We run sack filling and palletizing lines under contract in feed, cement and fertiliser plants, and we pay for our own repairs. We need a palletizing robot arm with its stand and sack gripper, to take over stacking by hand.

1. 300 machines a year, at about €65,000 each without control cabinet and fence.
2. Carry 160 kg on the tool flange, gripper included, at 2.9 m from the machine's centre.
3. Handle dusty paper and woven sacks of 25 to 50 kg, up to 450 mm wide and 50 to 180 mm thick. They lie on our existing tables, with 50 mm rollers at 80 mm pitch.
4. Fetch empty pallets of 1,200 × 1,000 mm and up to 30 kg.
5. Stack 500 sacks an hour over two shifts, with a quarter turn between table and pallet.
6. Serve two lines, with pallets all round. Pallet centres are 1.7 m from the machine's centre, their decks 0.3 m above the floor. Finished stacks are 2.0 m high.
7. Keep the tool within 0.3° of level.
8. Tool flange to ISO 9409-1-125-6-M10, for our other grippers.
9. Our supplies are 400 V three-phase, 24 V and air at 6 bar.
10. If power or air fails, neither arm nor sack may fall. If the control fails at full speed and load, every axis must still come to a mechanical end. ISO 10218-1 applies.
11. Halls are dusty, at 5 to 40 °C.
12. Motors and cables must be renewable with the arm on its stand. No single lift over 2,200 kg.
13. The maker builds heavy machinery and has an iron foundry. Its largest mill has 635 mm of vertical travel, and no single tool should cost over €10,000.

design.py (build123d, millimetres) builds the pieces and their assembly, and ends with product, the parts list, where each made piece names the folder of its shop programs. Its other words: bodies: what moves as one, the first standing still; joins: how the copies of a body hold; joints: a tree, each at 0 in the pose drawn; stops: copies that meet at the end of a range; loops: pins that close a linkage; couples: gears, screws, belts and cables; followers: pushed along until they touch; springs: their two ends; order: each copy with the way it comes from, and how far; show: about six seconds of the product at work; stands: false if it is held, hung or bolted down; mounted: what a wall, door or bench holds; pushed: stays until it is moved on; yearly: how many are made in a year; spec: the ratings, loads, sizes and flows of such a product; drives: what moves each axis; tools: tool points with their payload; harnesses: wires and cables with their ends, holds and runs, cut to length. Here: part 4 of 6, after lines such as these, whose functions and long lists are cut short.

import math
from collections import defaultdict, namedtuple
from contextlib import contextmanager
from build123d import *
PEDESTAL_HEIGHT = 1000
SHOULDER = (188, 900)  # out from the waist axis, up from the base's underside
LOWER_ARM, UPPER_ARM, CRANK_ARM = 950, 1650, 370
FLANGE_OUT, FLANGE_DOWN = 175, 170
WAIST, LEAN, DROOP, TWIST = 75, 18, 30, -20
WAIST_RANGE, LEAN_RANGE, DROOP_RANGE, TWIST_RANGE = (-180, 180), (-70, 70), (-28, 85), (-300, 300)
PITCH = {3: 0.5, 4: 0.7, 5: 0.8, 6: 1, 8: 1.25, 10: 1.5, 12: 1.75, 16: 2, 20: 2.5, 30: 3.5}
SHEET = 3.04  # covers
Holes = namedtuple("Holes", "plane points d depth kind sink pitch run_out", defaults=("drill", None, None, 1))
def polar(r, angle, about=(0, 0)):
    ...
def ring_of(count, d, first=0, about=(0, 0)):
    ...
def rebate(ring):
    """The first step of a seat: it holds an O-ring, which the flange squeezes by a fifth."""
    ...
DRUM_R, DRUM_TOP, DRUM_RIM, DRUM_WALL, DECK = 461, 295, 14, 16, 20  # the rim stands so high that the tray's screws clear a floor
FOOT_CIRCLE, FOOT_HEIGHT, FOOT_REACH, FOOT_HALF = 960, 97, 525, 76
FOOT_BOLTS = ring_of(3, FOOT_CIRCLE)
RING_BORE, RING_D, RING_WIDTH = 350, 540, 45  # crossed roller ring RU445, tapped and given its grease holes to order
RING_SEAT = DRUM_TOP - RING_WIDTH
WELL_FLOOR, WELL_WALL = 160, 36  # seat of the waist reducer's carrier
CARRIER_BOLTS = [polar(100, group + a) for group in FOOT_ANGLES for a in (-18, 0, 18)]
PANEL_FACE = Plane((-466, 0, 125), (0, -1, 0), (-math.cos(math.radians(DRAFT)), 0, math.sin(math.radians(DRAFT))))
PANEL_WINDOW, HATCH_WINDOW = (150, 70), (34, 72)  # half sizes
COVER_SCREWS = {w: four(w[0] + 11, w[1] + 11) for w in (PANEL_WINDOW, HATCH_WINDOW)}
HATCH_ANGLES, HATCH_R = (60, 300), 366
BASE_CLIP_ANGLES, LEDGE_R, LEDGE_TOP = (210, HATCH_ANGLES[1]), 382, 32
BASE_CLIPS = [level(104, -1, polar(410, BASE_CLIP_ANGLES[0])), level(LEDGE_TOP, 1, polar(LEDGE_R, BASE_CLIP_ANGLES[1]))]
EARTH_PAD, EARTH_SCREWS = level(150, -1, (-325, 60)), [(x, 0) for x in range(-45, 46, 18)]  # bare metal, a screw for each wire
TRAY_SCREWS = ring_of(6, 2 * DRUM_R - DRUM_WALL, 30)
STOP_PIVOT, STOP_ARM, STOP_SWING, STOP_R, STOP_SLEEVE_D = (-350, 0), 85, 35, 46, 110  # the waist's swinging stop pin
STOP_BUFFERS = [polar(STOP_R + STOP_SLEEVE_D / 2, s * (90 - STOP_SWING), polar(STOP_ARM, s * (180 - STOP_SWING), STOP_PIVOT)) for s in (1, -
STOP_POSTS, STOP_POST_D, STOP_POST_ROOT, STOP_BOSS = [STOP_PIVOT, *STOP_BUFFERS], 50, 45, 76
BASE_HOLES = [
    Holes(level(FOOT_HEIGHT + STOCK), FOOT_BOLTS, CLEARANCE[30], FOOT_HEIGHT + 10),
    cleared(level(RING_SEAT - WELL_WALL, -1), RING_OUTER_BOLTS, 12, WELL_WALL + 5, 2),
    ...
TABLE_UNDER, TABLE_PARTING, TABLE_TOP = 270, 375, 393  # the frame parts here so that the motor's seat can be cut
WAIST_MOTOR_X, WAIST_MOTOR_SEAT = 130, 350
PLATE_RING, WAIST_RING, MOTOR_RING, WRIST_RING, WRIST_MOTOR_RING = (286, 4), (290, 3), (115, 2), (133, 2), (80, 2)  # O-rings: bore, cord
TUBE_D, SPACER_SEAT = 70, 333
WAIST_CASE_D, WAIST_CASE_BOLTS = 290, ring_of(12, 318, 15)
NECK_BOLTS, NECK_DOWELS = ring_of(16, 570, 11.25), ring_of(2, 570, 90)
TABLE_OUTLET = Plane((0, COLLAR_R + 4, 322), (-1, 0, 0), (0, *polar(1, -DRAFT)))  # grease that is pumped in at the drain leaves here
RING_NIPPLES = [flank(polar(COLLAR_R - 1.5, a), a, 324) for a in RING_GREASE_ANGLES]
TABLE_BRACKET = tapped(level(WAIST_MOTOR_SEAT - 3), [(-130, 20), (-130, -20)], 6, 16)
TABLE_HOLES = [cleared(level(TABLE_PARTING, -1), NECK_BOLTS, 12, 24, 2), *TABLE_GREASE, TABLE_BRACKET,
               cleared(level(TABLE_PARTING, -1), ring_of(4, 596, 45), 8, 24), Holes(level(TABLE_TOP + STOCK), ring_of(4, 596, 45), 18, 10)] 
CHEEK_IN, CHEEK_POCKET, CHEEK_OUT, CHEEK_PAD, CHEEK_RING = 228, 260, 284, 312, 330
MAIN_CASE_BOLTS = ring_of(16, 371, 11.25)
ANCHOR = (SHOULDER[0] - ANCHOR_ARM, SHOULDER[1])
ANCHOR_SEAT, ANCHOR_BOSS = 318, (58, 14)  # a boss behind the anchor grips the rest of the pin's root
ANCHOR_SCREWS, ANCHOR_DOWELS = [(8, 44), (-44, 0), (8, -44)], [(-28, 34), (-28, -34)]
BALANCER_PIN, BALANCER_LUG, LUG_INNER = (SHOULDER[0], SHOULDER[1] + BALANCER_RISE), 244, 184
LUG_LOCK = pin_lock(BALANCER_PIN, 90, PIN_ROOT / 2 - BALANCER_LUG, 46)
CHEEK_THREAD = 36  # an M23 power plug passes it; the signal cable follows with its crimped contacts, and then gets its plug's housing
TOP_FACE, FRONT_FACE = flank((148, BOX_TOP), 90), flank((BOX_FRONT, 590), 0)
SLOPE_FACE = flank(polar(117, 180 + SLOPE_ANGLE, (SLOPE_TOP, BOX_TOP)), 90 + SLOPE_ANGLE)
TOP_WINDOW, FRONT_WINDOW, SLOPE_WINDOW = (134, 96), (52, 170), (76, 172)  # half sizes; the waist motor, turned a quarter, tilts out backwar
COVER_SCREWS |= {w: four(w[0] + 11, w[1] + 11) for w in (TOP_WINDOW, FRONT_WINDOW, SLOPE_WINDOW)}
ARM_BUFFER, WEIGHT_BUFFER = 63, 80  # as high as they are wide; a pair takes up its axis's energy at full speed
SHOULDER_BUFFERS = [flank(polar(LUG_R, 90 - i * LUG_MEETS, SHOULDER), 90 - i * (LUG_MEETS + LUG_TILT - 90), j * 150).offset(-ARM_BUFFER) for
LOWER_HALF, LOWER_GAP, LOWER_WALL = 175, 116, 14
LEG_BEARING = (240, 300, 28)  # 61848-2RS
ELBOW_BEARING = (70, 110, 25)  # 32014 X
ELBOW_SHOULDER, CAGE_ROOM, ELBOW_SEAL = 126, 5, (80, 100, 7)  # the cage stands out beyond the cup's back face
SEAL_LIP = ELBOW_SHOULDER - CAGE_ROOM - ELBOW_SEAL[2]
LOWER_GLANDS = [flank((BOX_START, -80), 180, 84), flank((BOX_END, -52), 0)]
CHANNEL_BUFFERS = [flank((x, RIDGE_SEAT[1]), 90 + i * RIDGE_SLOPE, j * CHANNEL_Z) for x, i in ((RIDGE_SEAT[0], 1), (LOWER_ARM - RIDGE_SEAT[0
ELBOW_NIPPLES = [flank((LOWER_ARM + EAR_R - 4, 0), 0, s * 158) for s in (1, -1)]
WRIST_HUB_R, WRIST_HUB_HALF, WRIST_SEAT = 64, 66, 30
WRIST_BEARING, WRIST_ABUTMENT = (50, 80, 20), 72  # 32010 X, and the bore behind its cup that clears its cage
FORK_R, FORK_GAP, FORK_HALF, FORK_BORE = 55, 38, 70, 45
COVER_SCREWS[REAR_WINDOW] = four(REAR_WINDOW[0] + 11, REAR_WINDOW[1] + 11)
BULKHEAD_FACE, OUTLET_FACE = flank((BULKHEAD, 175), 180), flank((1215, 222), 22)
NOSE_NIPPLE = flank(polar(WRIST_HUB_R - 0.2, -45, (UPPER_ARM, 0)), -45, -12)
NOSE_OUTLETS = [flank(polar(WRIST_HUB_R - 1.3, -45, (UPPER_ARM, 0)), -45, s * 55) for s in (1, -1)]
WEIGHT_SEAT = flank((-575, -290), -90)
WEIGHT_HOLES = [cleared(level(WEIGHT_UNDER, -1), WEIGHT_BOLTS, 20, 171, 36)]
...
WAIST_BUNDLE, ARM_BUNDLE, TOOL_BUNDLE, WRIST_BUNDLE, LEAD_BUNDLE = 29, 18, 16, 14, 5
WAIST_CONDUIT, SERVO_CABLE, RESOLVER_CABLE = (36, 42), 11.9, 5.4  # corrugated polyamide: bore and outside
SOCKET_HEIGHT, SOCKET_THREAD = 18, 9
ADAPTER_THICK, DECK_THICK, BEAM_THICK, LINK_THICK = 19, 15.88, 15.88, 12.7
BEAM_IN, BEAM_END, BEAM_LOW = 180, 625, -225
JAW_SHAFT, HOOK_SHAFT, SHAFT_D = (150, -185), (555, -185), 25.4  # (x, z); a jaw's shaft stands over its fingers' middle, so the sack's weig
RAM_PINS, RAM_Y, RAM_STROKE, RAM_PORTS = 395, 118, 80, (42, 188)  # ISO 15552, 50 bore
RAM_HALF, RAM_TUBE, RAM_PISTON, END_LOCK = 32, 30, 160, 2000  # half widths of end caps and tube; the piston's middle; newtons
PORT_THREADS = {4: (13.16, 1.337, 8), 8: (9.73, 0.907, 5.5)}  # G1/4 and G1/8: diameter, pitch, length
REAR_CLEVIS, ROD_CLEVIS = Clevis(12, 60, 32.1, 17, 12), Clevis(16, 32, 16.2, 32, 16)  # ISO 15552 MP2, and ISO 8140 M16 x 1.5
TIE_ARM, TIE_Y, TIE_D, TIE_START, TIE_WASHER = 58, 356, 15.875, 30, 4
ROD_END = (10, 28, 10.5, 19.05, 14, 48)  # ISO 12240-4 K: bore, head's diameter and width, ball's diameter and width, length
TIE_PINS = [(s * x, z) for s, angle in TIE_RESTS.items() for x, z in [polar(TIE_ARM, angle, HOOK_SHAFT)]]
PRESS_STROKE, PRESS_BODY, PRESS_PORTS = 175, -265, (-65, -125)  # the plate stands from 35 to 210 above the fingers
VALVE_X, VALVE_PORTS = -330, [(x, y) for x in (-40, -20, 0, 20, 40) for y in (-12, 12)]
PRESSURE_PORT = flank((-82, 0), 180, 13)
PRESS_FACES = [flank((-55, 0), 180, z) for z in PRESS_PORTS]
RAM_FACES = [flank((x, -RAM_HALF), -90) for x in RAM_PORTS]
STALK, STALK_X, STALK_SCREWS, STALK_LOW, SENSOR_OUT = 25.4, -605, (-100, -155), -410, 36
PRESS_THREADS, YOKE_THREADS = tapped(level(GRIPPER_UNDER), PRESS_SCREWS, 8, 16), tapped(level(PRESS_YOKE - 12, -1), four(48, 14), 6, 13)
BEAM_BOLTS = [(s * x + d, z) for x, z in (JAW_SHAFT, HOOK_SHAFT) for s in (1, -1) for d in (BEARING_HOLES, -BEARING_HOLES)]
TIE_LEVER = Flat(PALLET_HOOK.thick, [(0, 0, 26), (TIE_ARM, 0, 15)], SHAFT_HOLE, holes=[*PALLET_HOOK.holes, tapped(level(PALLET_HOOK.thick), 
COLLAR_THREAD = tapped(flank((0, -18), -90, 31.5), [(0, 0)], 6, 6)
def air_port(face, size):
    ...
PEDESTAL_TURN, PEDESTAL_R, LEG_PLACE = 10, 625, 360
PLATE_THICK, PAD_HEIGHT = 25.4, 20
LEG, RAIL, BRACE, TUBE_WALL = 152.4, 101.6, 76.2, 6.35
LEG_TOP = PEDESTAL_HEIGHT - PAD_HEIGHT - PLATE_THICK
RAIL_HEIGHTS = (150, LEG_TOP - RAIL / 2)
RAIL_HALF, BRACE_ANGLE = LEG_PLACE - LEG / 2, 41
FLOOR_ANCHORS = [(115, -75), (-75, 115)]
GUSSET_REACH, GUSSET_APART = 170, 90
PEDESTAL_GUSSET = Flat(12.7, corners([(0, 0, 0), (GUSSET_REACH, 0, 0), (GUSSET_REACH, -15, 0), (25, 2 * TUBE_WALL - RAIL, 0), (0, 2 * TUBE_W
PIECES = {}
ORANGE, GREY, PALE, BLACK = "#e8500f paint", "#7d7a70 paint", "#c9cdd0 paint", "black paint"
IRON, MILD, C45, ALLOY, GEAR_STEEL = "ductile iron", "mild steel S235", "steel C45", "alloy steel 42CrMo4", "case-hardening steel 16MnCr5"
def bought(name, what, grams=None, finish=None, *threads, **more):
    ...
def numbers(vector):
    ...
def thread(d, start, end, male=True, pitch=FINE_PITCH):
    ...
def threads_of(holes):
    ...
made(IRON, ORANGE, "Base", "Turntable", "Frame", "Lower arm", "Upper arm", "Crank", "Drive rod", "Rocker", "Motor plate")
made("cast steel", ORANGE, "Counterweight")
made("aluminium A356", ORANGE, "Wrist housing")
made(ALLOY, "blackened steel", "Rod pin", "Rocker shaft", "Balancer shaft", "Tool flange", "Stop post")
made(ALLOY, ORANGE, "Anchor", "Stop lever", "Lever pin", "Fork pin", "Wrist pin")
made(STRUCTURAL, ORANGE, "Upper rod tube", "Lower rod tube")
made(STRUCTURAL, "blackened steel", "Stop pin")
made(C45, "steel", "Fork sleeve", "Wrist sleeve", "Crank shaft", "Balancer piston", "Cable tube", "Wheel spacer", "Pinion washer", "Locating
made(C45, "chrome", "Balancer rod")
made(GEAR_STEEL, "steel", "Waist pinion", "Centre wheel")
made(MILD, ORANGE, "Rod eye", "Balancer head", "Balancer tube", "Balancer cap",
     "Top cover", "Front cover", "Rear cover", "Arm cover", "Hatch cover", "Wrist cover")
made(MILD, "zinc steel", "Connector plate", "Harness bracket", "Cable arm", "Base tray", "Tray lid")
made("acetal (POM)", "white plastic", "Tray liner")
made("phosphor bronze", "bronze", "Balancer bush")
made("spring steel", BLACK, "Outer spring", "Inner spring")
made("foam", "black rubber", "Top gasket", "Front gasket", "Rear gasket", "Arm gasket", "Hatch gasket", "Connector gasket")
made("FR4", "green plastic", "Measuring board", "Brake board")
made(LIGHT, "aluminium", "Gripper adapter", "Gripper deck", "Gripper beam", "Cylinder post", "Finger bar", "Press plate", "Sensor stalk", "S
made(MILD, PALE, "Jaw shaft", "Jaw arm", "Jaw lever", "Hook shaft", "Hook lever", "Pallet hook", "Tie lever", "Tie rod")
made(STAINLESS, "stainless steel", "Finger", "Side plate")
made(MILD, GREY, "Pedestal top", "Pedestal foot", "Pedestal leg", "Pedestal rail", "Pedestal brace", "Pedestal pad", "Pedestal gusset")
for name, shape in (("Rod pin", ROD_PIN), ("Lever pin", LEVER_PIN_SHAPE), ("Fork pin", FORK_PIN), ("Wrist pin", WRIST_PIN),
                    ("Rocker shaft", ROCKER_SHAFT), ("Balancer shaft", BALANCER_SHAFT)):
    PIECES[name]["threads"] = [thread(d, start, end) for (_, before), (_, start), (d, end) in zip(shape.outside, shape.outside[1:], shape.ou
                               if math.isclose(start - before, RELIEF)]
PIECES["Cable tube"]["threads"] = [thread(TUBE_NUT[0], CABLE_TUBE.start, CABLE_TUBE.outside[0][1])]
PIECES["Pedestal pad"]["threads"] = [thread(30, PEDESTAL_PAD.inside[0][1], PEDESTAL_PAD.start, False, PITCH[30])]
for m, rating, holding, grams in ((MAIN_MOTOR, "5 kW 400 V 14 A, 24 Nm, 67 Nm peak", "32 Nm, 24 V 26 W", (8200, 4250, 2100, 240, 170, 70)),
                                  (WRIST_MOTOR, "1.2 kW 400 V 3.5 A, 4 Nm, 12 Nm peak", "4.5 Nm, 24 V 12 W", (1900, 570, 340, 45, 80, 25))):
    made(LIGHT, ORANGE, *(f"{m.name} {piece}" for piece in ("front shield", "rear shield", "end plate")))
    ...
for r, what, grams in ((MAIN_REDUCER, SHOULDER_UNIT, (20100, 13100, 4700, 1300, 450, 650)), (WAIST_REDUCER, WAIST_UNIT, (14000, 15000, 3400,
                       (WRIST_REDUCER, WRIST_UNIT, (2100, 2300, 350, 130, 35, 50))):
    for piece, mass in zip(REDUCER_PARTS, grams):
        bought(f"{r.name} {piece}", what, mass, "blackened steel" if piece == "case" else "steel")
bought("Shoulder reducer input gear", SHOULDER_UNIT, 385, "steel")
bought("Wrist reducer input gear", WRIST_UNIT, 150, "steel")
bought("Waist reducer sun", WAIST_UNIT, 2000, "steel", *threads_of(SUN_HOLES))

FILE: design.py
for name, holes in (("Shoulder reducer case", PLATE_THREADS), ("Waist reducer carrier", CARRIER_THREADS), ("Waist reducer carrier", DRAIN_THREAD), ("Wrist reducer carrier", FLANGE_THREADS)):
    PIECES[name].setdefault("threads", []).extend(threads_of(holes))
PIECES["Wrist reducer case"]["finish"] = ORANGE
bought("Waist bearing outer", "crossed roller bearing RU445", 19000, "steel", *threads_of(RING_THREADS))
bought("Waist bearing inner", "crossed roller bearing RU445", 16400, "steel")
bought("Waist seal", "V-ring seal for a 434 land", 150, "black rubber", material="rubber NBR")
bought("Grease plug", "screw plug DIN 908 M16x1.5", 24, "zinc steel", thread(16, 0, -12))
bought("Taper plug", "taper screw plug DIN 906 M16x1.5", 12, "zinc steel", thread(16, 0, -10))
bought("Grease nipple", "grease nipple DIN 71412 A M6x1", 3, "zinc steel", thread(6, 0, -5.5, pitch=PITCH[6]))
bought("Relief valve", "grease relief fitting M6x1, opens at 0.1 to 0.3 bar", 3, "zinc steel", thread(6, 0, -5.5, pitch=PITCH[6]))
bought("Breather", "sintered bronze breather plug M12", 12, "brass", thread(12, 0, -8, pitch=PITCH[12]))
bought("Dog screw", f"dog point set screw DIN 915 M8x{DOG_SCREW}", 4, "blackened steel", thread(8, 0, -12, pitch=PITCH[8]))
bought("Earth screw", "ISO4762 M6x12")
bought("Toothed washer", "toothed lock washer DIN 6797 A 6.4", None, "zinc steel", material="spring steel")
for size in (REAR_CLEVIS, ROD_CLEVIS):
    m = CLEVIS_SCREWS[size.pin][0]
    bought(f"Clevis screw {size.pin}x{size.width}", f"shoulder screw {size.pin}x{size.width} M{m}", None, "blackened steel",
           thread(m, -size.width, -size.width - m - 3, pitch=PITCH[m]), material=ALLOY)
bought("Spring pin", "slotted spring pin ISO 8752 5x50, 5.4 across when free", None, "blackened steel", material="spring steel")
bought("Base bolt", "hexagon bolt ISO 4017 M30x140 8.8 with washer ISO 7089", 1110, "zinc steel", thread(30, 0, -140, pitch=PITCH[30]))
bought("Floor anchor", "concrete anchor bolt M20x170 with washer", None, "zinc steel")
for d, height in ((ARM_BUFFER, ARM_BUFFER), (WEIGHT_BUFFER, WEIGHT_BUFFER)):
    m, stud = BUFFER_STUD
    bought(f"Buffer {d}x{height}", f"polyurethane buffer {d}x{height} with M{m} stud, 90 Shore A", None, "black rubber", thread(m, 0, -stud, pitch=PITCH[m]), material="TPU")
bought("Stop sleeve", f"polyurethane buffer sleeve {STOP_SLEEVE_D}x{STOP_POST_D}x{STOP_THICK + 1}, 90 Shore A", None, "black rubber", material="TPU")
bought("Guide strip", f"piston guide strip 9.7x{GUIDE_STRIP}, bronze-filled PTFE, cut to length", None, "brown plastic", material="PTFE", flexible=True)
bought("Wiper", "rod wiper {}x{}x{}".format(*WIPER), None, "black rubber", material="rubber NBR")
CHEEK_GLANDS = bought("Gland M36x12", f"split cable gland M{CHEEK_THREAD}x1.5, two-hole insert for {SERVO_CABLE} and {RESOLVER_CABLE}", 108, "black plastic", thread(CHEEK_THREAD, 0, -GLAND_THREAD))
bought("Standoff", f"STANDOFF M3x{STANDOFF_LENGTH}")
bought("Brake button", "push button for boards, 12x12, normally open, 30 V 3 A", 3, "black plastic")
bought("Button boot", f"sealing boot for a push button, {BOOT_HOLE} hole", 1, "black rubber", material="rubber NBR")
bought("Round socket", "M23 panel socket with M20x1.5 thread, keyed; with a signal insert, or a 630 V power insert whose leading earth pin is bonded to the shell", 55, "nickel", thread(20, 0, -SOCKET_THREAD))
bought("Air coupling", "bulkhead air coupling M20x1.5, 10 bar", 60, "brass", thread(20, 0, -16))
bought("Power socket", "heavy-duty panel socket 24B, 24 poles and leading earth, 500 V 16 A", 320, "grey paint")
bought("Height sensor", "diffuse light sensor M20x1.5, 24 V 1 W", 80, "nickel", thread(20, 0, -35))
bought("Flange bearing", "flange bearing unit UCFL 205-16", 420, "dark grey paint")
bought("Flange bearing insert", "flange bearing unit UCFL 205-16", 200, "steel", *threads_of(COLLAR_THREAD))
RAM_UNIT = f"air cylinder ISO 15552 50x{RAM_STROKE} with clevises, adjustable cushions and end locks of {END_LOCK} N at both ends, 10 bar"
bought("Cylinder barrel", RAM_UNIT, 1580, "aluminium", *[t for face in RAM_FACES for t in threads_of(air_port(face, 4))])
bought("Cylinder rod", RAM_UNIT, 740, "chrome")
bought("Press cylinder", f"guided air cylinder 32x{PRESS_STROKE}, 10 bar", 2450, "aluminium", *threads_of(PRESS_THREADS), *[t for face in PRESS_FACES for t in threads_of(air_port(face, 8))])
bought("Press rod", f"guided air cylinder 32x{PRESS_STROKE}, 10 bar", 1480, "chrome", *threads_of(YOKE_THREADS))
for size, (d, pitch, length) in PORT_THREADS.items():
    bought(f"Throttle {round(d)}", f"one-way flow control valve G1/{size}, meter-out, for a 6 hose", round(3 * d), "nickel", thread(d, 0, -length, pitch=pitch))
bought("Pressure switch", "pressure switch G1/8, opens under 4.5 bar, 24 V 0.1 W, M8 plug", 40, "nickel", *PIECES["Throttle 10"]["threads"])
bought("Cylinder switch", "magnetic cylinder switch with slot clip and M8 lead, 24 V 0.1 W", 6, "black plastic")
bought("Valve block", "DeviceNet valve terminal, five soft-sealed 5/2 spring-return solenoid valves 24 V 1 W and ten inputs, with a non-return valve in its feed fitting and a hand vent behind it", 1850, "dark grey paint", *threads_of(air_port(PRESSURE_PORT, 8)))
ROD_END_UNIT = f"rod end ISO 12240-4 K, male M{ROD_END[0]}, maintenance-free"
bought("Rod end", ROD_END_UNIT, 42, "zinc steel", thread(ROD_END[0], 0, 0, pitch=PITCH[ROD_END[0]]) | {"from": [18, 0, 0], "to": [ROD_END[-1], 0, 0]})
bought("Rod end ball", ROD_END_UNIT, 16, "steel")
bought("Thick washer", "washer DIN 7349 10.5", 12, "zinc steel")
BEARINGS = {ROD_BEARING: ("32007 X", 220), WRIST_BEARING: ("32010 X", 370), ELBOW_BEARING: ("32014 X", 840), LEG_BEARING: ("61848-2RS C4", 4500), WHEEL_BEARING: ("61814 C3", 140),
            MAIN_MOTOR.bearing: ("6207-2Z", 290), MAIN_MOTOR.rear_bearing: ("6205-2Z", 130), WRIST_MOTOR.bearing: ("6004-2Z", 70), WRIST_MOTOR.rear_bearing: ("6202-2Z", 46)}

# ---------------------------------------------------------------- fitting: each call places copies and makes one step of the order
PLACES, BODIES, JOINS, BENCHES = defaultdict(list), defaultdict(list), [], [[]]
JOINTS, LOOPS, COUPLES, DRIVES, STOPS = [], [], [], [], []
OVER, HALF_TURN, ALONG_X = Rot(180, 0, 0), Rot(0, 0, 180), Rot(0, 90, 0)
UP, DOWN, NEAR, FAR = [0, 0, 1], [0, 0, -1], [0, -1, 0], [0, 1, 0]


def point(at, *p):
    return numbers((at * Pos(*p) if p else at).position)


def toward(at, *way):
    return numbers((at * Pos(*(way or UP))).position - at.position)


def up(z):
    return Pos(0, 0, z)


def place(name, body, *places):
    first = len(PLACES[name]) + 1
    PLACES[name] += places
    copies = [f"{name}-{first + k}" for k in range(len(places))]
    BODIES[body] += copies
    return copies


def step(copies, way, travel, **more):
    BENCHES[-1].append({"put": copies, **more} | ({} if not BENCHES[-1] else {"from": way, "travel": travel} if travel else {"path": way}))


def put(name, body, *places, way=None, travel=100, **joins):
    """Comes down its own Z unless a way is given; without a travel, way is a path. press="Hub-1" names a join."""
    copies = place(name, body, *places)
    step(copies, way or toward(places[0]), travel)
    JOINS.extend([copy, other, kind] for kind, other in joins.items() for copy in copies)
    return copies[0]


@contextmanager
def group(name, way=UP, travel=100):
    BENCHES.append([])
    yield
    steps = BENCHES.pop()
    step([f"@{name}"], way, travel)
    BENCHES[-1].insert(-1, {"group": name, "steps": steps})


def spots(at, holes, z=0):
    return [at * holes.plane.location * Pos(*p, z - (holes.sink or (0, 0))[1]) for p in holes.points]


def screw(m, length, body, *places, travel=0, path=None):
    """Screws and nuts go on with medium thread locker, which has no join of its own."""
    put(bought(f"Screw M{m}x{length}", f"ISO4762 M{m}x{length}"), body, *places, way=path, travel=None if path else travel or length + m + 10)


def screws(m, length, body, at, points):
    screw(m, length, body, *(spots(at, points) if isinstance(points, Holes) else [at * Pos(*p) for p in points]))


def dowel(d, length, body, into, *places):
    put(bought(f"Dowel {d}x{length}", f"ISO2338 {d}x{length}"), body, *places, travel=length + 5, press=into)  # m6 in H7, both drawn at the nominal size


def diamond_pin(d, length, body, into, at):
    """The Y of at runs to the dowel or spigot with which it locates a piece."""
    name = bought(f"Diamond pin {d}x{length}", f"diamond locating pin {d}x{length}, hardened, root m6", None, "steel", material=ALLOY)
    put(name, body, at, travel=length + 5, press=into)


def bearing(size, at, outer, inner, housing, shaft, way=None, travel=70):
    """outer, inner: the bodies of its rings; housing, shaft: the copies on which they are tight."""
    number, grams = BEARINGS[size]
    tapered = number.endswith("X")
    what = "{} bearing {}, {}x{}x{}".format("tapered roller" if tapered else "deep groove ball", number, *size)
    names = [bought("{} {}x{}x{}".format(ring, *size), what, round(grams * share), "steel")
             for ring, share in zip(("Cup", "Cone") if tapered else ("Outer ring", "Inner ring"), (0.4, 0.6))]
    rings = place(names[0], outer, at) + place(names[1], inner, at)
    step(rings, way or toward(at), travel)
    JOINS.extend([ring, seat, "press"] for ring, seat in zip(rings, (housing, shaft)) if seat)


def seal(size, at, body, seat, travel=70, way=None):
    name = bought("Seal {}x{}x{}".format(*size), "radial shaft seal DIN 3760 {}x{}x{}".format(*size), None, "black rubber", material="rubber NBR")
    put(name, body, at, way=way, travel=travel, press=seat)


def o_ring(size, face, body, travel=30):
    put(bought("O ring {}x{}".format(*size), "ORING {}x{}".format(*size)), body, face * up(-rebate(size)[1] / 2), travel=travel)


def nuts(m, body, *places, way=None, travel=15):
    put(bought(f"Nut M{m}", f"ISO4032 M{m}"), body, *places, way=way, travel=travel)


def locknut(size, at, body):
    name = bought("Locknut {}x{}x{}".format(*size), f"self-locking shaft nut M{size[0]}x1.5", None, "steel", thread(size[0], 0, size[2], False), material=C45)
    put(name, body, at, travel=120 if size == ELBOW_NUT else 40)


def end_cap(d, at, body, seat):
    put(bought(f"End cap {d}", f"rubber-coated sealing cap for a {d} bore", None, "#e8500f plastic", material="rubber NBR"), body, at, travel=20, press=seat)


def nipples(body, at, *faces, outlets=()):
    for face in faces:
        put("Grease nipple", body, at * face.location, travel=20)
    for face in outlets:
        put("Relief valve", body, at * face.location, travel=20)


def buffers(size, body, at, faces, travel=100):
    for face in faces:
        put("Buffer {}x{}".format(*size), body, at * face.location, travel=travel)


def lock_pins(body, at, *locks):
    for lock in locks:
        put("Dog screw", body, *spots(at, lock, DOG_SCREW + 2 - lock.depth), travel=50)


def gland(m, bore, at, body):
    name = bought(f"Gland M{m}x{bore}", f"split cable gland M{m}x1.5, insert for {bore}", 3 * m, "black plastic", thread(m, 0, -GLAND_THREAD))
    return put(name, body, at, travel=25)


def gland_nut(m, body, *places):
    put(bought(f"Gland nut M{m}", f"locknut M{m}x1.5 for glands", m // 2, "nickel", thread(m, 0, 5, False)), body, *places, travel=45)


def clip(bundle, at, body, path=None, way=None):
    """path, way: of its screw and of the clip itself, where they can't come straight in."""
    copy = put(bought(f"Clip {bundle}", f"rubber-lined P-clip DIN 3016, {bundle}", bundle, "zinc steel"), body, at, way=way, travel=None if way else 20)
    screw(6, 12, body, at * up(2), path=path)
    return copy


def lid(name, half, at, body, m=6, travel=0):
    put(f"{name} gasket", body, at, travel=30)
    put(f"{name} cover", body, at * up(GASKET), travel=30)
    screw(m, 2 * m + 4, body, *[at * Pos(*p, COVER_TOP) for p in COVER_SCREWS[half]], travel=travel)


def on_cover(board, at):
    return at * Pos(*board.at, COVER_TOP - STANDOFF_LENGTH) * OVER


def standoffs(board, at, body, sheet):
    put("Standoff", body, *[seat * OVER for seat in spots(at * up(GASKET), standoff_holes(board))], way=toward(at), travel=20, press=sheet)  # clinched


def hinge(name, on, moves, at, axis=None, **more):
    JOINTS.append({"name": name, "type": "hinge", "on": on, "moves": moves, "at": point(at), "axis": axis or toward(at), **more})


def slide(name, on, moves, at, axis, **more):
    JOINTS.append({"name": name, "type": "slide", "on": on, "moves": moves, "at": point(at), "axis": axis, **more})


def loop(first, second, at):
    LOOPS.append({"between": [first, second], "at": point(at), "axis": toward(at)})


def fit_motor(m, axis, at, body, gear, seat, length, travel=120):
    """A servo motor, built on the bench with its gear; gives the copies of stator, rotor and gear."""
    n, rotor_body, back, front, aside = m.name, f"{axis} rotor", toward(at), toward(at, *DOWN), toward(at, 1, 0, 0)
    o_ring(m.ring, at, body, travel)
    with group(f"{axis} motor", back, travel):
        shield = put(f"{n} front shield", body, at)
        seal(m.seal, at * up(-m.spigot[1]), body, shield, way=front)  # its open side faces the gear's grease
        with group(f"{axis} rotor set", back):
            shaft = put(f"{n} shaft", rotor_body, at)
            put(f"{n} rotor key", rotor_body, at, way=aside, travel=120)
            magnets = put(f"{n} rotor", rotor_body, at, travel=m.end, press=shaft)
            bearing(m.bearing, at * up(m.bearing_at), body, rotor_body, None, shaft, front, 90)
            bearing(m.rear_bearing, at * up(m.rear_bearing_at), body, rotor_body, None, shaft, travel=110)
        with group(f"{axis} stator set", back, m.end):
            housing = put(f"{n} housing", body, at)
            dowel(*STATOR_DOWEL, body, housing, *spots(at, stator_dowel(m), -STATOR_DOWEL[1]))
            winding = put(f"{n} stator", body, at, travel=m.housing, glue=housing)
        put(f"Wave spring {m.rear_bearing[1]}", body, at * up(m.rear_bearing_at + m.rear_bearing[2]), travel=110)
        put(f"{n} rear shield", body, at, travel=110)
        screws(m.tie[0], m.tie[1], body, at, rear_shield(m)[1])
        put(f"{n} brake key", rotor_body, at, way=aside, travel=120)
        brake = place(f"{n} brake", body, at) + place(f"{n} brake disc", rotor_body, at)
        step(brake, back, 90)
        JOINS.append([brake[1], shaft, "press"])
        screws(*m.brake_screw, body, at * up(m.rear + m.lip + m.brake[1]), brake_screws(m))
        put(f"{n} resolver key", rotor_body, at, way=aside, travel=120)
        put(f"{n} resolver rotor", rotor_body, at, travel=30, press=shaft)
        put(f"{n} brake housing", body, at)
        for face in socket_faces(m):
            put("Round socket", body, at * face.location, travel=20)
        with group(f"{axis} end set", back, 50):
            end = put(f"{n} end plate", body, at)
            dowel(*RESOLVER_DOWEL, body, end, *spots(at, resolver_dowel(m), -RESOLVER_DOWEL[1]))
            put(f"{n} resolver", body, at, way=front, travel=30, glue=end)
        screws(m.tie[0], m.tie[2], body, at, end_plate(m)[1])
        put(f"{n} key", rotor_body, at, way=aside, travel=120)
        pinion = put(gear, rotor_body, at, way=front, travel=60)
        if gear == "Waist pinion":
            put("Pinion washer", rotor_body, at, way=front, travel=20)
        screw(m.end_screw, length, rotor_body, at * up(seat) * OVER)
    for p in m.bolts:
        angle = round(math.degrees(math.atan2(p[1], p[0])))
        past_socket = [toward(at, 0, 0, 60), toward(at, *polar(22, angle + 90), 0), toward(at, 0, 0, 150)]  # tightened with a ball-end key
        screw(*m.bolt, body, at * Pos(*p, m.front), path=past_socket if (angle, 0) in m.sockets else None)
    hinge(rotor_body, body, rotor_body, at)
    return winding, magnets, pinion


def fit_reducer(r, case_at, case_body, carrier_at, carrier_body, way, travel, *more):
    """Gives the copies of its case and of an eccentric shaft. Discs and eccentrics, which orbit and spin, are listed with the carrier."""
    races = (r.discs[0] - main_bearing_size(r)[2], r.discs[2])
    parts = [*place(f"{r.name} case", case_body, case_at), *place(f"{r.name} carrier", carrier_body, carrier_at),
             *place(f"{r.name} disc", carrier_body, *[carrier_at * up(z) for z in r.discs[:2]]),
             *place(f"{r.name} eccentric", carrier_body, *[carrier_at * Pos(*p) for p in ring_of(3, 2 * r.cranks, 60)])]
    if not r.seal:
        parts += place(f"{r.name} outer ring", case_body, *[case_at * up(z) for z in races])
        parts += place(f"{r.name} inner ring", carrier_body, *[carrier_at * up(z) for z in races])
    step(parts + list(more), way, travel)
    return parts[0], parts[4]


def drive(axis, motor, rated, peak, speed):
    """The motor's torques times the ratio, less 15 to 20% for the gearing."""
    DRIVES.append({"joint": axis, "by": list(motor[:2]), "rated": rated, "peak": peak, "speed": speed, "brake": True})


def pack_eye(at, eye, rod, link, pin, both_sides=False):
    """Two tapered bearings back to back, and a seal on the side of the pin's seat."""
    for turn in (at, at * OVER):
        bearing(ROD_BEARING, turn * up(EYE_RIB), rod, link, eye, pin)
    for turn in (at * OVER, at)[:1 + both_sides]:
        seal((SEAL_TRACK, ROD_BEARING[1], 7), turn * up(EYE_HALF - 7), rod, eye)


def close_eye(at, eye, rod, pin):
    locknut(ROD_NUT, at * up(CONE_BACK), pin)
    end_cap(ROD_BEARING[1], at * up(EYE_HALF), rod, eye)


def pin_fork(at, body, fork):
    put("Fork pin", body, at * OVER, way=NEAR, travel=170, press=fork)
    put("Fork sleeve", body, at * OVER, travel=70)
    locknut(ROD_NUT, at * OVER * up(FORK_SLEEVE.outside[0][1]), body)


def side(at=(0, 0), angle=0, z=0):
    """A link's frame: its XY is the arm's plane, and Z points to the near side."""
    return ROBOT * Plane.XZ.location * Pos(*at, z) * Rot(0, 0, angle)


def from_pose(limits, pose):
    return [limit - pose for limit in limits]


ROBOT = up(PEDESTAL_HEIGHT)
ON_BASE, ON_FRAME = ROBOT * Rot(0, 0, -WAIST), side()
ON_LOWER, ON_UPPER, ON_CRANK = side(SHOULDER, 90 - LEAN), side(ELBOW, -DROOP), side(SHOULDER, DROOP_RANGE[0] - DROOP)
ON_ROCKER, ON_WRIST = side(ELBOW), side(polar(UPPER_ARM, -DROOP, ELBOW))
ON_SPINDLE = ON_WRIST * WRIST_AXIS.location
ON_GRIPPER = ON_SPINDLE * up(-FLANGE_DOWN) * Rot(0, 0, TWIST)

# ---------------------------------------------------------------- pedestal
QUARTERS = [Rot(0, 0, PEDESTAL_TURN + 90 * k) for k in range(4)]
CORNERS = [turn * Pos(LEG_PLACE, LEG_PLACE) for turn in QUARTERS]
put("Pedestal top", "base", up(LEG_TOP) * Rot(0, 0, -WAIST))
put("Pedestal leg", "base", *CORNERS, way=DOWN, weld="Pedestal top-1")
for name, height, slope in (("Pedestal rail", RAIL_HEIGHTS[1], 0), ("Pedestal brace", sum(RAIL_HEIGHTS) / 2, BRACE_ANGLE), ("Pedestal rail", RAIL_HEIGHTS[0], 0)):
    members = place(name, "base", *[turn * Pos(0, LEG_PLACE, height) * Rot(0, 90 - slope, 0) for turn in QUARTERS])
    step(members, DOWN, PEDESTAL_HEIGHT)
    JOINS += [[member, f"Pedestal leg-{(k + end) % 4 + 1}", "weld"] for k, member in enumerate(members) for end in (0, 1)]
JOINS += [[f"Pedestal rail-{k}", "Pedestal top-1", "weld"] for k in (1, 2, 3, 4)]
OVERHANG = polar(FOOT_CIRCLE / 2, 90 - WAIST - PEDESTAL_TURN)[1] + PEDESTAL_GUSSET.thick / 2
for s in (1, -1):
    gusset_at = QUARTERS[3] * Pos(LEG_PLACE + RAIL / 2, OVERHANG + s * GUSSET_APART / 2, LEG_TOP) * Plane.XZ.location
    JOINS.append([put("Pedestal gusset", "base", gusset_at, way=toward(gusset_at, 1, 0, 0), travel=250, weld="Pedestal top-1"), "Pedestal rail-3", "weld"])
put("Pedestal foot", "base", *CORNERS, way=DOWN)
JOINS += [[f"Pedestal foot-{k}", f"Pedestal leg-{k}", "weld"] for k in (1, 2, 3, 4)]
PADS = [ON_BASE * Pos(*p) for p in FOOT_BOLTS]
put("Pedestal pad", "base", *PADS, weld="Pedestal top-1")
for corner in CORNERS:
    for p in FLOOR_ANCHORS:
        put("Floor anchor", "base", corner * Pos(*p, PLATE_THICK), travel=300)
put("Locating sleeve", "base", *PADS[1:])

# ---------------------------------------------------------------- axis 1, screwed together from below and then set on the pedestal
ON_WHEEL = ROBOT * Rot(0, 0, 180 / WHEEL_TEETH)
ON_PANEL = ON_BASE * PANEL_FACE.location
ON_BRACKET = ROBOT * Pos(BRACKET_X, 0, TABLE_BRACKET.plane.origin.Z)
ON_CABLE_ARM = ROBOT * Rot(0, 0, CABLE_ARM_ANGLE) * Pos(CABLE_ARM_X, 0, TUBE_SHOULDER) * OVER
ON_LEDGE = ON_BASE * BASE_CLIPS[1].location * Rot(0, 0, BASE_CLIP_ANGLES[1] - 90)
ON_WAIST_MOTOR = ROBOT * Pos(WAIST_MOTOR_X, 0, WAIST_MOTOR_SEAT) * Rot(0, 0, 90)
ON_STOP = ON_BASE * Pos(*STOP_PIVOT, DRUM_TOP)
ON_TOP, ON_REAR = ON_FRAME * TOP_FACE.location, ON_FRAME * SLOPE_FACE.location
ON_BRAKES, ON_MEASURING = on_cover(BRAKE_BOARD, ON_PANEL), on_cover(MEASURING_BOARD, ON_REAR)
EARTHS, PANEL_STUD = [ON_BASE * EARTH_PAD.location * Pos(*p) for p in EARTH_SCREWS], ON_PANEL * Pos(*PANEL_EARTH, GASKET) * OVER
PANEL_RING = PANEL_STUD * up(TOOTHED_WASHER + NUTS[6][1])


def bracket_clip(bundle, at, bracket, turn):
    hole = bracket[3][1]
    copy = clip(bundle, spots(at, hole)[0] * Rot(0, 0, turn), "frame", [toward(spots(at, hole)[0], 0, 0, bundle + 16), toward(at, 0, 0, 150)])
    nuts(6, "frame", spots(at, hole, -SHEET)[0] * OVER)
    return copy

with group("waist", UP, 100):
    put("Turntable", "frame", ROBOT)
    put("Cable tube", "frame", ROBOT, travel=335, press="Turntable-1")
    put("Wheel spacer", "frame", ROBOT, way=DOWN, travel=255, press="Cable tube-1")
    o_ring(WAIST_RING, ROBOT * up(TABLE_UNDER) * OVER, "frame", 205)
    with group("waist gearing", DOWN, 265):
        case, _ = fit_reducer(WAIST_REDUCER, ROBOT * up(WELL_FLOOR), "frame", ON_BASE * up(WELL_FLOOR), "base", UP, 100,
                              *place("Waist reducer sun", "centre wheel", ON_WHEEL * up(WELL_FLOOR)))
        put("Centre wheel", "centre wheel", ON_WHEEL)
        screws(6, 25, "centre wheel", ON_WHEEL, WHEEL_HOLES)
        bearing(WHEEL_BEARING, ROBOT * up(WHEEL_SEAT + 13), "centre wheel", "frame", "Centre wheel-1", None)
        seal((TUBE_D, 90, 10), ON_BASE * up(WELL_FLOOR + 2) * OVER, "base", "Waist reducer carrier-1")
        seal(WAIST_REDUCER.seal, ROBOT * up(WELL_FLOOR + WAIST_REDUCER.discs[0] - 1) * OVER, "frame", case)
        put("Grease plug", "base", *spots(ON_BASE * up(WELL_FLOOR), DRAIN_THREAD))
    screws(12, 45, "frame", ROBOT * up(WELL_FLOOR + WAIST_REDUCER.case[1][0]) * OVER, WAIST_CASE_BOLTS)
    put("Waist seal", "frame", ROBOT * up(DRUM_TOP), way=DOWN, travel=235, press="Turntable-1")
    step(place("Waist bearing outer", "base", ON_BASE * up(RING_SEAT)) + place("Waist bearing inner", "frame", ROBOT * up(RING_SEAT)), DOWN, 225)
    screws(12, 55, "frame", ROBOT * up(RING_SEAT), RING_HOLES)
    put("Taper plug", "frame", ROBOT * TABLE_OUTLET.location)
    nipples("frame", ROBOT, *RING_NIPPLES)
    dowel(12, 30, "frame", "Turntable-1", ROBOT * Pos(*NECK_DOWELS[0], TABLE_PARTING))
    diamond_pin(12, 30, "frame", "Turntable-1", ROBOT * Pos(*NECK_DOWELS[1], TABLE_PARTING))
    with group("frame and pin", UP, 200):  # the balancer's pin is pressed in while an anvil can stand behind the lug
        put("Frame", "frame", ON_FRAME)
        lug_pin = put("Rod pin", "frame", side(BALANCER_PIN, 0, -BALANCER_LUG) * OVER, press="Frame-1")
        lock_pins("frame", ON_FRAME, LUG_LOCK)
    screws(12, 35, "frame", ROBOT, TABLE_HOLES[0])
    put("Base", "base", ON_BASE, way=DOWN, travel=255)
    screws(12, 60, "base", ON_BASE, BASE_HOLES[1])
    screws(16, 60, "base", ON_BASE, BASE_HOLES[2])
    put("Cable arm", "frame", ON_CABLE_ARM, travel=130)
    locknut(TUBE_NUT, ROBOT * up(TUBE_SHOULDER - SHEET) * OVER, "frame")
    put("Toothed washer", "base", *EARTHS, travel=30)
    put("Connector gasket", "base", ON_PANEL)
    with group("connector panel", toward(ON_PANEL)):
        outside, inside = ON_PANEL * up(COVER_TOP), ON_PANEL * up(GASKET)
        panel = put("Connector plate", "base", inside)
        standoffs(BRAKE_BOARD, ON_PANEL, "base", panel)
        put("Power socket", "base", outside * Pos(*POWER_SOCKET))
        screws(4, 12, "base", outside * up(4), SOCKET_SCREWS)
        put("Button boot", "base", *[inside * Pos(*p) for p in PANEL_ROUNDS[BOOT_HOLE]], travel=20, snap=panel)
        put("Button guard", "base", outside * Pos(*BRAKE_BOARD.at))
        screws(4, 12, "base", inside * Pos(*BRAKE_BOARD.at) * OVER, GUARD_SCREWS)  # from inside: their heads stay 3 from the board's solder pins
        nuts(4, "base", *[inside * Pos(*p) * OVER for p in SOCKET_SCREWS])
        put("Round socket", "base", outside * Pos(*SIGNAL_SOCKET), outside * Pos(*TOOL_SOCKET))
        put("Air coupling", "base", outside * Pos(*AIR_SOCKET))
        gland_nut(20, "base", *[inside * Pos(*p) * OVER for p in (SIGNAL_SOCKET, TOOL_SOCKET, AIR_SOCKET)])
        screws(6, 20, "base", outside, [PANEL_EARTH])
        put("Toothed washer", "base", PANEL_STUD, travel=30)
        nuts(6, "base", PANEL_STUD * up(TOOTHED_WASHER), travel=30)
        nuts(6, "base", PANEL_RING * up(RING_TERMINAL))
        with group("brake release", toward(ON_BRAKES)):
            put("Brake board", "base", ON_BRAKES)
            put("Brake button", "base", *[ON_BRAKES * Pos(*p) * OVER for p in BUTTONS], solder="Brake board-1")
        screws(3, 8, "base", ON_BRAKES * up(BOARD_THICK), BRAKE_BOARD.screws)
    screws(6, 16, "base", outside, COVER_SCREWS[PANEL_WINDOW])
    put("Earth screw", "base", *[at * up(TOOTHED_WASHER + RING_TERMINAL) for at in EARTHS], travel=30)
    WAIST_CLIPS = {"base": clip(WAIST_BUNDLE, ON_BASE * BASE_CLIPS[0].location * Rot(0, 0, 90 - BASE_CLIP_ANGLES[0]), "base"),
                   "outer": clip(WAIST_CONDUIT[1], ON_LEDGE, "base", way=[toward(ON_LEDGE, 0, -40, 20), [0, 0, DRUM_TOP]])}
    WAIST_CLIPS["inner"] = bracket_clip(WAIST_CONDUIT[1], ON_CABLE_ARM, CABLE_ARM, 0)
    with group("harness bracket", [[0, 0, 20], [170, 0, 0], [0, 0, 900]], None):
        put("Harness bracket", "frame", ON_BRACKET)
        WAIST_CLIPS["waist"] = bracket_clip(WAIST_BUNDLE, ON_BRACKET, HARNESS_BRACKET, 90)
    screws(6, 16, "frame", ON_BRACKET, HARNESS_BRACKET[3][0])
    with group("tray", DOWN):
        put("Tray liner", "base", ON_BASE * up(DRUM_RIM), rests=put("Base tray", "base", ON_BASE * up(DRUM_RIM - SHEET)))
    screw(6, 16, "base", *[ON_BASE * Pos(*p, DRUM_RIM - SHEET) * OVER for p in TRAY_SCREWS])
    put("Tray lid", "base", ON_BASE * up(DRUM_RIM - 2 * SHEET), way=DOWN)
    screws(4, 8, "base", ON_BASE * up(DRUM_RIM - 2 * SHEET) * OVER, LID_SCREWS)
put("Base bolt", "base", *[at * up(FOOT_HEIGHT) for at in PADS], travel=350)
for angle in HATCH_ANGLES:
    lid("Hatch", HATCH_WINDOW, ON_BASE * Rot(0, 0, angle) * Pos(HATCH_R, 0, DRUM_TOP), "base", 8)
put("Stop sleeve", "base", *[ON_BASE * Pos(*p, DRUM_TOP) for p in STOP_BUFFERS])
with group("stop lever", toward(ON_BASE, -1, 0, 0), 130):
    put("Stop lever", "stop lever", ON_STOP)
    put("Stop pin", "stop lever", ON_STOP * Pos(-STOP_ARM, 0), way=DOWN, travel=130, press="Stop lever-1")
put("Stop post", "base", *[ON_BASE * Pos(*p, DRUM_TOP) for p in STOP_POSTS], travel=110)
screws(16, 110, "base", ON_BASE * up(DRUM_TOP + STOP_POST.inside[0][1]), STOP_POSTS)
motor = fit_motor(MAIN_MOTOR, "axis 1", ON_WAIST_MOTOR, "frame", "Waist pinion", PINION_WASHER.start, 20, 850)
put("Top gasket", "frame", ON_TOP, travel=30)
with group("top cover", UP, 30):
    put("Top cover", "frame", ON_TOP * up(GASKET))
    gland(32, ARM_BUNDLE, ON_TOP * Pos(*TOP_GLAND, COVER_TOP), "frame")
    gland_nut(32, "frame", ON_TOP * Pos(*TOP_GLAND, GASKET) * OVER)
screws(6, 16, "frame", ON_TOP * up(COVER_TOP), COVER_SCREWS[TOP_WINDOW])
hinge("axis 1", "base", "frame", ROBOT * up(RING_SEAT + RING_WIDTH / 2), range=from_pose(WAIST_RANGE, WAIST))
hinge("centre wheel", "frame", "centre wheel", ROBOT * up(WHEEL_SEAT))
hinge("stop lever", "base", "stop lever", ON_STOP * up(STOP_THICK / 2), range=[-STOP_SWING, STOP_SWING])
STOPS += [{"joint": "stop lever", "at": s * STOP_SWING, "between": ["Stop lever-1", f"Stop sleeve-{k}"]} for k, s in ((1, -1), (2, 1))]
drive("axis 1", motor, 2700, 7450, 125)  # its current is limited to what the waist's gear set bears
COUPLES += [{"follows": "centre wheel", "drive": "axis 1", "ratio": -WAIST_REDUCER.ratio, "between": ["Waist reducer sun-1", "Waist reducer carrier-1"], "unit": True},
            {"follows": "axis 1 rotor", "drive": "centre wheel", "ratio": -WHEEL_TEETH / PINION_TEETH, "between": ["Waist pinion-1", "Centre wheel-1"]}]


# ---------------------------------------------------------------- axes 2 and 3
def shoulder_reducer(turn, link_at, link):
    at = side(SHOULDER) * turn * up(LOWER_HALF)
    eccentric = fit_reducer(MAIN_REDUCER, at, "frame", link_at * up(LOWER_HALF), link, toward(at), 200)[1]
    screws(12, 50, "frame", at * up(MAIN_REDUCER.case[-1][0]), MAIN_CASE_BOLTS)
    return eccentric


def shoulder_motor(axis, turn, link_at, link, eccentric, sense):
    at = side(SHOULDER) * turn * up(LOWER_HALF + MAIN_REDUCER.case[-1][0])
    screws(16, 110, link, link_at * up(LOWER_HALF + THROUGH_BOLT_SEAT), CARRIER_BOLTS)  # their heads lie in the grease and are bedded in sealant
    o_ring(PLATE_RING, at, "frame")
    put("Motor plate", "frame", at)
    screws(10, 30, "frame", at, PLATE_HOLES)
    put("Grease plug", "frame", *spots(at, PLATE_PLUGS))
    motor = fit_motor(MAIN_MOTOR, axis, at * up(PLATE_TOP), "frame", "Shoulder reducer input gear", -55, 25)
    drive(axis, motor, 3750, 10500, 115)
    COUPLES.append({"follows": f"{axis} rotor", "drive": axis, "ratio": sense * MAIN_REDUCER.ratio, "between": [motor[2], eccentric], "unit": True})


NEAR_SIDE, FAR_SIDE = Rot(0, 0, 0), Rot(0, 180, 0)
buffers((ARM_BUFFER, ARM_BUFFER), "frame", ON_FRAME, SHOULDER_BUFFERS)
geared = shoulder_reducer(NEAR_SIDE, ON_LOWER, "lower arm")
with group("lower arm and crank", [[0, 8.5, 0], [600, 0, 700]], None):
    put("Lower arm", "lower arm", ON_LOWER)
    buffers((WEIGHT_BUFFER, WEIGHT_BUFFER), "lower arm", ON_LOWER, CHANNEL_BUFFERS, 200)
    nipples("lower arm", ON_LOWER, *ELBOW_NIPPLES)
    for face in LOWER_GLANDS:
        gland(32, ARM_BUNDLE, ON_LOWER * face.location, "lower arm")
    bearing(LEG_BEARING, ON_LOWER * OVER * up(LOWER_HALF - 36), "lower arm", "crank", "Lower arm-1", "Crank shaft-1")
    put("Crank shaft", "crank", ON_CRANK * OVER * up(FORK_HALF), travel=130)
    put("Crank", "crank", ON_CRANK, way=[[0, -10, 0], toward(ON_LOWER, -400, 200, 0)], travel=None)
    screws(16, 110, "crank", ON_CRANK * OVER * up(FORK_HALF), CRANK_SHAFT_HOLES[1])
shoulder_motor("axis 2", NEAR_SIDE, ON_LOWER, "lower arm", geared, -1)
geared = shoulder_reducer(FAR_SIDE, ON_CRANK * OVER, "crank")
shoulder_motor("axis 3", FAR_SIDE, ON_CRANK * OVER, "crank", geared, 1)
ON_WEIGHT = ON_CRANK * Pos(WEIGHT_SEAT.origin) * Rot(-90, 0, 0)
with group("counterweight", toward(ON_WEIGHT, *DOWN)):
    put("Counterweight", "crank", ON_WEIGHT)
    buffers((WEIGHT_BUFFER, WEIGHT_BUFFER), "crank", ON_WEIGHT, WEIGHT_BUFFERS)
screws(20, 160, "crank", ON_WEIGHT, WEIGHT_HOLES[0])
# The controller also keeps the angle between the arms within 25 to 155 degrees, and the gripper off the pedestal; each range is given by itself
hinge("axis 2", "frame", "lower arm", side(SHOULDER, 0, CHEEK_IN), FAR, range=from_pose(LEAN_RANGE, LEAN), after={"axis 3": -DROOP})
hinge("axis 3", "frame", "crank", side(SHOULDER, 0, -CHEEK_IN), FAR, range=from_pose(DROOP_RANGE, DROOP))

# ---------------------------------------------------------------- drive rod, upper arm and elbow
ON_ROD = side(polar(CRANK_ARM, 180 - DROOP, SHOULDER), 90 - LEAN)
ON_TAIL, ON_NOSE = ON_ROD * Pos(LOWER_ARM, 0), ON_UPPER * Pos(UPPER_ARM, 0)
with group("drive rod", toward(ON_ROD, 1, 0, 0), 300):
    put("Drive rod", "drive rod", ON_ROD)
    nipples("drive rod", ON_ROD, *ROD_NIPPLES, outlets=ROD_OUTLETS)
    pack_eye(ON_ROD, "Drive rod-1", "drive rod", "crank", "Fork pin-1", True)
    pack_eye(ON_TAIL, "Drive rod-1", "drive rod", "upper arm", "Fork pin-2", True)
pin_fork(ON_ROD, "crank", "Crank-1")
with group("upper arm", toward(ON_ROD, 1, 0, 0), 300):
    put("Upper arm", "upper arm", ON_UPPER)
    nipples("upper arm", ON_UPPER, NOSE_NIPPLE, outlets=NOSE_OUTLETS)
    for turn in (ON_NOSE, ON_NOSE * OVER):
        bearing(WRIST_BEARING, turn * up(WRIST_HUB_HALF - WRIST_SEAT), "upper arm", "wrist", "Upper arm-1", "Wrist pin-1")
        seal((WRIST_PIN_D, 80, 8), turn * up(WRIST_HUB_HALF - 8), "upper arm", "Upper arm-1")
    gland(32, ARM_BUNDLE, ON_UPPER * BULKHEAD_FACE.location, "upper arm")
    gland(25, TOOL_BUNDLE, ON_UPPER * OUTLET_FACE.location, "upper arm")
for shaft, turn in (("Rocker shaft", ON_UPPER), ("Balancer shaft", ON_UPPER * OVER)):
    put(shaft, "upper arm", turn, travel=130)
    screw(20, 120, "upper arm", turn * up(ELBOW_SCREW_SEAT))
    seal(ELBOW_SEAL, turn * up(SEAL_LIP), "lower arm", "Lower arm-1", 150)
    bearing(ELBOW_BEARING, turn * up(ELBOW_SHOULDER), "lower arm", "upper arm", "Lower arm-1", f"{shaft}-1", travel=140)
    locknut(ELBOW_NUT, turn * up(ELBOW_SHOULDER + ELBOW_BEARING[2]), "upper arm")
    seal((65, 110, 10), turn * up(LOWER_HALF - 10), "lower arm", "Lower arm-1", 100)
pin_fork(ON_TAIL, "upper arm", "Upper arm-1")
hinge("elbow", "lower arm", "upper arm", ON_UPPER)
hinge("drive rod", "crank", "drive rod", ON_ROD)
loop("drive rod", "upper arm", ON_TAIL)

# ---------------------------------------------------------------- the two parallelograms that keep the wrist level
ON_ANCHOR = side(ANCHOR, 0, ANCHOR_SEAT)
ON_LOWER_ROD = side(ANCHOR, 0, LOWER_ROD_Z) * Pos(*ANCHOR_PIN) * Rot(0, 0, LOWER_ROD_ANGLE)
ON_UPPER_ROD = ON_ROCKER * Pos(*LEVER_PIN, UPPER_ROD_Z) * Rot(0, 0, -DROOP)
LOWER_EYES = ON_LOWER_ROD * Rot(0, 0, KNEE_IN), ON_LOWER_ROD * Pos(LOWER_ROD, 0) * Rot(0, 0, 180 - KNEE_OUT)
UPPER_EYES = ON_UPPER_ROD * OVER, ON_UPPER_ROD * Pos(UPPER_ARM, 0) * HALF_TURN


def fit_rod(rod, tube_at, eyes, links, pins):
    """A tube welded between two eyes; gives their copies."""
    with group(rod, toward(eyes[0]), 70):
        tube = put(f"{rod.capitalize()} tube", rod, tube_at)
        ends = [put("Rod eye", rod, at, way=toward(at, -1, 0, 0), weld=tube) for at in eyes]
        for at, eye, link, pin in zip(eyes, ends, links, pins):
            pack_eye(at, eye, rod, link, pin)
            nipples(rod, at, EYE_NIPPLE, outlets=EYE_OUTLETS)
    close_eye(eyes[0], ends[0], rod, links[0])
    hinge(rod, links[0], rod, eyes[0])
    loop(rod, links[1], eyes[1])
    return ends


with group("rocker", NEAR):
    put("Rocker", "rocker", ON_ROCKER)
    for turn in (ON_ROCKER * up(ROCKER_RIB), ON_ROCKER * up(ROCKER_RIB) * OVER):
        bearing(WRIST_BEARING, turn * up(EYE_RIB), "rocker", "upper arm", "Rocker-1", "Rocker shaft-1")
    seal((65, 80, 8), ON_ROCKER * up(ROCKER_IN + 8) * OVER, "rocker", "Rocker-1")
    front_pin, rear_pin = (put("Rod pin", "rocker", eye_at * up(-PIN_STANDOFF), press="Rocker-1") for eye_at in (UPPER_EYES[0], LOWER_EYES[1]))
    lock_pins("rocker", ON_ROCKER, *ROCKER_LOCKS)
    nipples("rocker", ON_ROCKER, ROCKER_NIPPLE, outlets=ROCKER_OUTLETS)
locknut(WRIST_NUT, ON_ROCKER * up(ROCKER_RIB + EYE_RIB + WRIST_BEARING[2]), "upper arm")
end_cap(WRIST_BEARING[1], ON_ROCKER * up(ROCKER_OUT), "rocker", "Rocker-1")
hinge("rocker", "upper arm", "rocker", ON_ROCKER * up(ROCKER_RIB))
for locate, p in zip((dowel, diamond_pin), ANCHOR_DOWELS):
    locate(12, 30, "frame", "Frame-1", ON_ANCHOR * Pos(*p, -DIAMOND_ROOTS[12, 30]))
with group("anchor", NEAR):
    put("Anchor", "frame", ON_ANCHOR)
    anchor_pin = put("Rod pin", "frame", ON_ANCHOR * Pos(*ANCHOR_PIN, ANCHOR_THICK), press="Anchor-1")
    lock_pins("frame", ON_ANCHOR, ANCHOR_LOCK)
screws(12, 35, "frame", ON_ANCHOR, ANCHOR_CUTS[1])
close_eye(LOWER_EYES[1], fit_rod("lower rod", ON_LOWER_ROD, LOWER_EYES, ("frame", "rocker"), (anchor_pin, rear_pin))[1], "lower rod", "rocker")
lever_eye = fit_rod("upper rod", ON_UPPER_ROD * ALONG_X, UPPER_EYES, ("rocker", "wrist"), (front_pin, "Lever pin-1"))[1]

# ---------------------------------------------------------------- balancer
CAN_EYE = side(ELBOW, math.degrees(math.atan2(BALANCER_PIN[1] - ELBOW[1], BALANCER_PIN[0] - ELBOW[0])), -BALANCER_LUG - PIN_STANDOFF) * OVER
PULL_EYE, ON_CAN = CAN_EYE * Pos(BALANCER_LENGTH, 0) * HALF_TURN, CAN_EYE * ALONG_X
ON_PISTON = ON_CAN * up(PISTON_AT)
can_pin = put("Rod pin", "upper arm", CAN_EYE * up(-PIN_STANDOFF), press="Balancer shaft-1")
lock_pins("upper arm", ON_UPPER * OVER, SHAFT_LOCK)
with group("balancer", FAR, 170):
    top = toward(ON_CAN, *DOWN)
    put("Balancer rod", "balancer rod", ON_PISTON * up(BALANCER_PISTON.outside[-1][1]))
    pull_eye = put("Rod eye", "balancer rod", PULL_EYE, way=toward(ON_CAN), weld="Balancer rod-1")
    with group("balancer guide", top, 450):
        put("Balancer cap", "balancer", ON_CAN)
        bush = put("Balancer bush", "balancer", ON_CAN, press="Balancer cap-1")
        put("Wiper", "balancer", ON_CAN * up(BUSH_END) * OVER, way=toward(ON_CAN), press=bush)
        nipples("balancer", ON_CAN, BUSH_NIPPLE.plane)
    for name, coil in (("Inner spring", INNER_SPRING), ("Outer spring", OUTER_SPRING)):
        put(name, "balancer", ON_PISTON * up(coil.on_piston), way=top, travel=470)
    put("Balancer piston", "balancer rod", ON_PISTON, way=top)
    BENCHES[-1].append({"put": place("Guide strip", "balancer rod", ON_PISTON), "in_place": "wound"})
    screw(20, 60, "balancer rod", ON_PISTON * up(BALANCER_PISTON.inside[0][1]) * OVER)
    with group("balancer can", top, 520):
        put("Balancer tube", "balancer", ON_CAN)
        put("Balancer head", "balancer", ON_CAN, way=top, weld="Balancer tube-1")
        can_eye = put("Rod eye", "balancer", CAN_EYE, way=top, weld="Balancer head-1")
        put("Breather", "balancer", *spots(ON_CAN, HEAD_VENT), travel=20)
    for holes in CAN_HOLES:
        put(bought("Button screw M10x20", "ISO7380 M10x20"), "balancer", *spots(ON_CAN, holes), travel=30)
    pack_eye(CAN_EYE, can_eye, "balancer", "upper arm", can_pin)
    pack_eye(PULL_EYE, pull_eye, "balancer rod", "frame", lug_pin)
    nipples("balancer", CAN_EYE, EYE_NIPPLE, outlets=EYE_OUTLETS)
    nipples("balancer rod", PULL_EYE, EYE_NIPPLE, outlets=EYE_OUTLETS)
close_eye(CAN_EYE, can_eye, "balancer", "upper arm")
close_eye(PULL_EYE, pull_eye, "balancer rod", "frame")
hinge("balancer", "upper arm", "balancer", CAN_EYE)
slide("balancer rod", "balancer", "balancer rod", ON_CAN * up(CAN_END - 24), toward(ON_CAN))
loop("balancer rod", "frame", PULL_EYE)
SPRINGS = [{"copy": f"{name}-1", "from": ["balancer rod", point(ON_PISTON, 0, 0, coil.on_piston)], "to": ["balancer", point(ON_CAN, 0, 0, coil.on_cap)]}
           for name, coil in (("Inner spring", INNER_SPRING), ("Outer spring", OUTER_SPRING))]

# ---------------------------------------------------------------- wrist and axis 4
ON_MOTOR_4 = ON_SPINDLE * up(WRIST_MOTOR_SEAT) * HALF_TURN

with group("wrist", [1, 0, 0], 300):
    put("Wrist housing", "wrist", ON_WRIST)
    output = ON_SPINDLE * up(FLANGE_THICK - FLANGE_DOWN)
    o_ring(WRIST_RING, ON_SPINDLE * up(WRIST_UNDER) * OVER, "wrist")
    case, geared = fit_reducer(WRIST_REDUCER, output, "wrist", ON_GRIPPER * up(FLANGE_THICK), "gripper", DOWN, 60)
    screws(6, 35, "wrist", output * up(WRIST_REDUCER.case[1][0]) * OVER, WRIST_CASE_BOLTS)
    seal((WRIST_REDUCER.bore, 128, 7), output * up(11) * OVER, "wrist", case)
    put("Tool flange", "gripper", ON_GRIPPER, way=DOWN)
    screws(8, 25, "gripper", ON_GRIPPER, FLANGE_HOLES[0])
    for face in WRIST_PLUGS:
        put("Grease plug", "wrist", ON_WRIST * face.location)
    motor = fit_motor(WRIST_MOTOR, "axis 4", ON_MOTOR_4, "wrist", "Wrist reducer input gear", -39, 16, 450)
    put("Wrist cover", "wrist", ON_WRIST * Pos(*WRIST_LID, WRIST_HALF - 5))
    screws(6, 16, "wrist", ON_WRIST * Pos(*WRIST_LID, WRIST_HALF - 5 + WRIST_COVER.thick), WRIST_LID_SCREWS)
put("Wrist pin", "wrist", ON_WRIST * OVER, way=NEAR, travel=250, press="Wrist housing-1")
put("Wrist sleeve", "wrist", ON_WRIST * OVER)
locknut(WRIST_NUT, ON_WRIST * OVER * up(WRIST_SLEEVE.outside[0][1]), "wrist")
put("Lever pin", "wrist", UPPER_EYES[1] * up(-PIN_STANDOFF), way=FAR, travel=130, press="Wrist housing-1")
close_eye(UPPER_EYES[1], lever_eye, "upper rod", "wrist")
hinge("wrist", "upper arm", "wrist", ON_WRIST)
hinge("axis 4", "wrist", "gripper", output * up(WRIST_REDUCER.discs[1]), range=from_pose(TWIST_RANGE, TWIST))
drive("axis 4", motor, 260, 780, 300)
COUPLES.append({"follows": "axis 4 rotor", "drive": "axis 4", "ratio": WRIST_REDUCER.ratio, "between": [motor[2], geared], "unit": True})

# ---------------------------------------------------------------- gripper: its two halves are alike, half a turn apart
HALVES = {"front": ON_GRIPPER, "rear": ON_GRIPPER * HALF_TURN}
ON_DECK, ALONG_SACK = ON_GRIPPER * up(-ADAPTER_THICK), toward(ON_GRIPPER, 0, 1, 0)
ON_VALVES, ON_STALK = ON_DECK * Pos(VALVE_X, 0), ON_GRIPPER * Pos(STALK_X, STALK / 2 - BEAM_IN, STALK_LOW)
ON_SENSOR = ON_STALK * Pos(0, SENSOR_OUT)
RAMS, THROTTLES, SWITCHES, COLLARS = {}, {}, {}, defaultdict(list)


def across(half, at, y, angle=0):
    """A frame on the gripper whose XY is its side view."""
    return half * Pos(at[0], y, at[1]) * Plane.XZ.location * Rot(0, 0, angle)


TIE_ENDS = [across(ON_GRIPPER, a, TIE_Y - TIE_WASHER - (TIE_LEVER.thick + ROD_END[4]) / 2, math.degrees(math.atan2(b[1] - a[1], b[0] - a[0]))) for a, b in (TIE_PINS, TIE_PINS[::-1])]


def fit_beam(end, other):
    half = HALVES[end]
    with group(f"{end} beam", toward(half, 0, -1, 0), 260):
        put("Gripper beam", "gripper", across(half, (0, 0), -BEAM_IN))
        for shaft, (x, z) in (("jaw", JAW_SHAFT), ("hook", HOOK_SHAFT)):
            for owner, s in ((end, 1), (other, -1)):
                at = across(half, (s * x, z), -BEAM_IN - BEAM_THICK)
                unit = place("Flange bearing", "gripper", at) + place("Flange bearing insert", f"{owner} {shaft}", at)
                step(unit, toward(at), 30)
                COLLARS[f"{owner} {shaft}"] += spots(at, COLLAR_THREAD, SHAFT_D / 2 + 6 + COLLAR_THREAD.plane.origin.Y)
        screws(12, 25, "gripper", across(half, (0, 0), -BEAM_IN - BEAM_THICK - 13), BEAM_BOLTS)
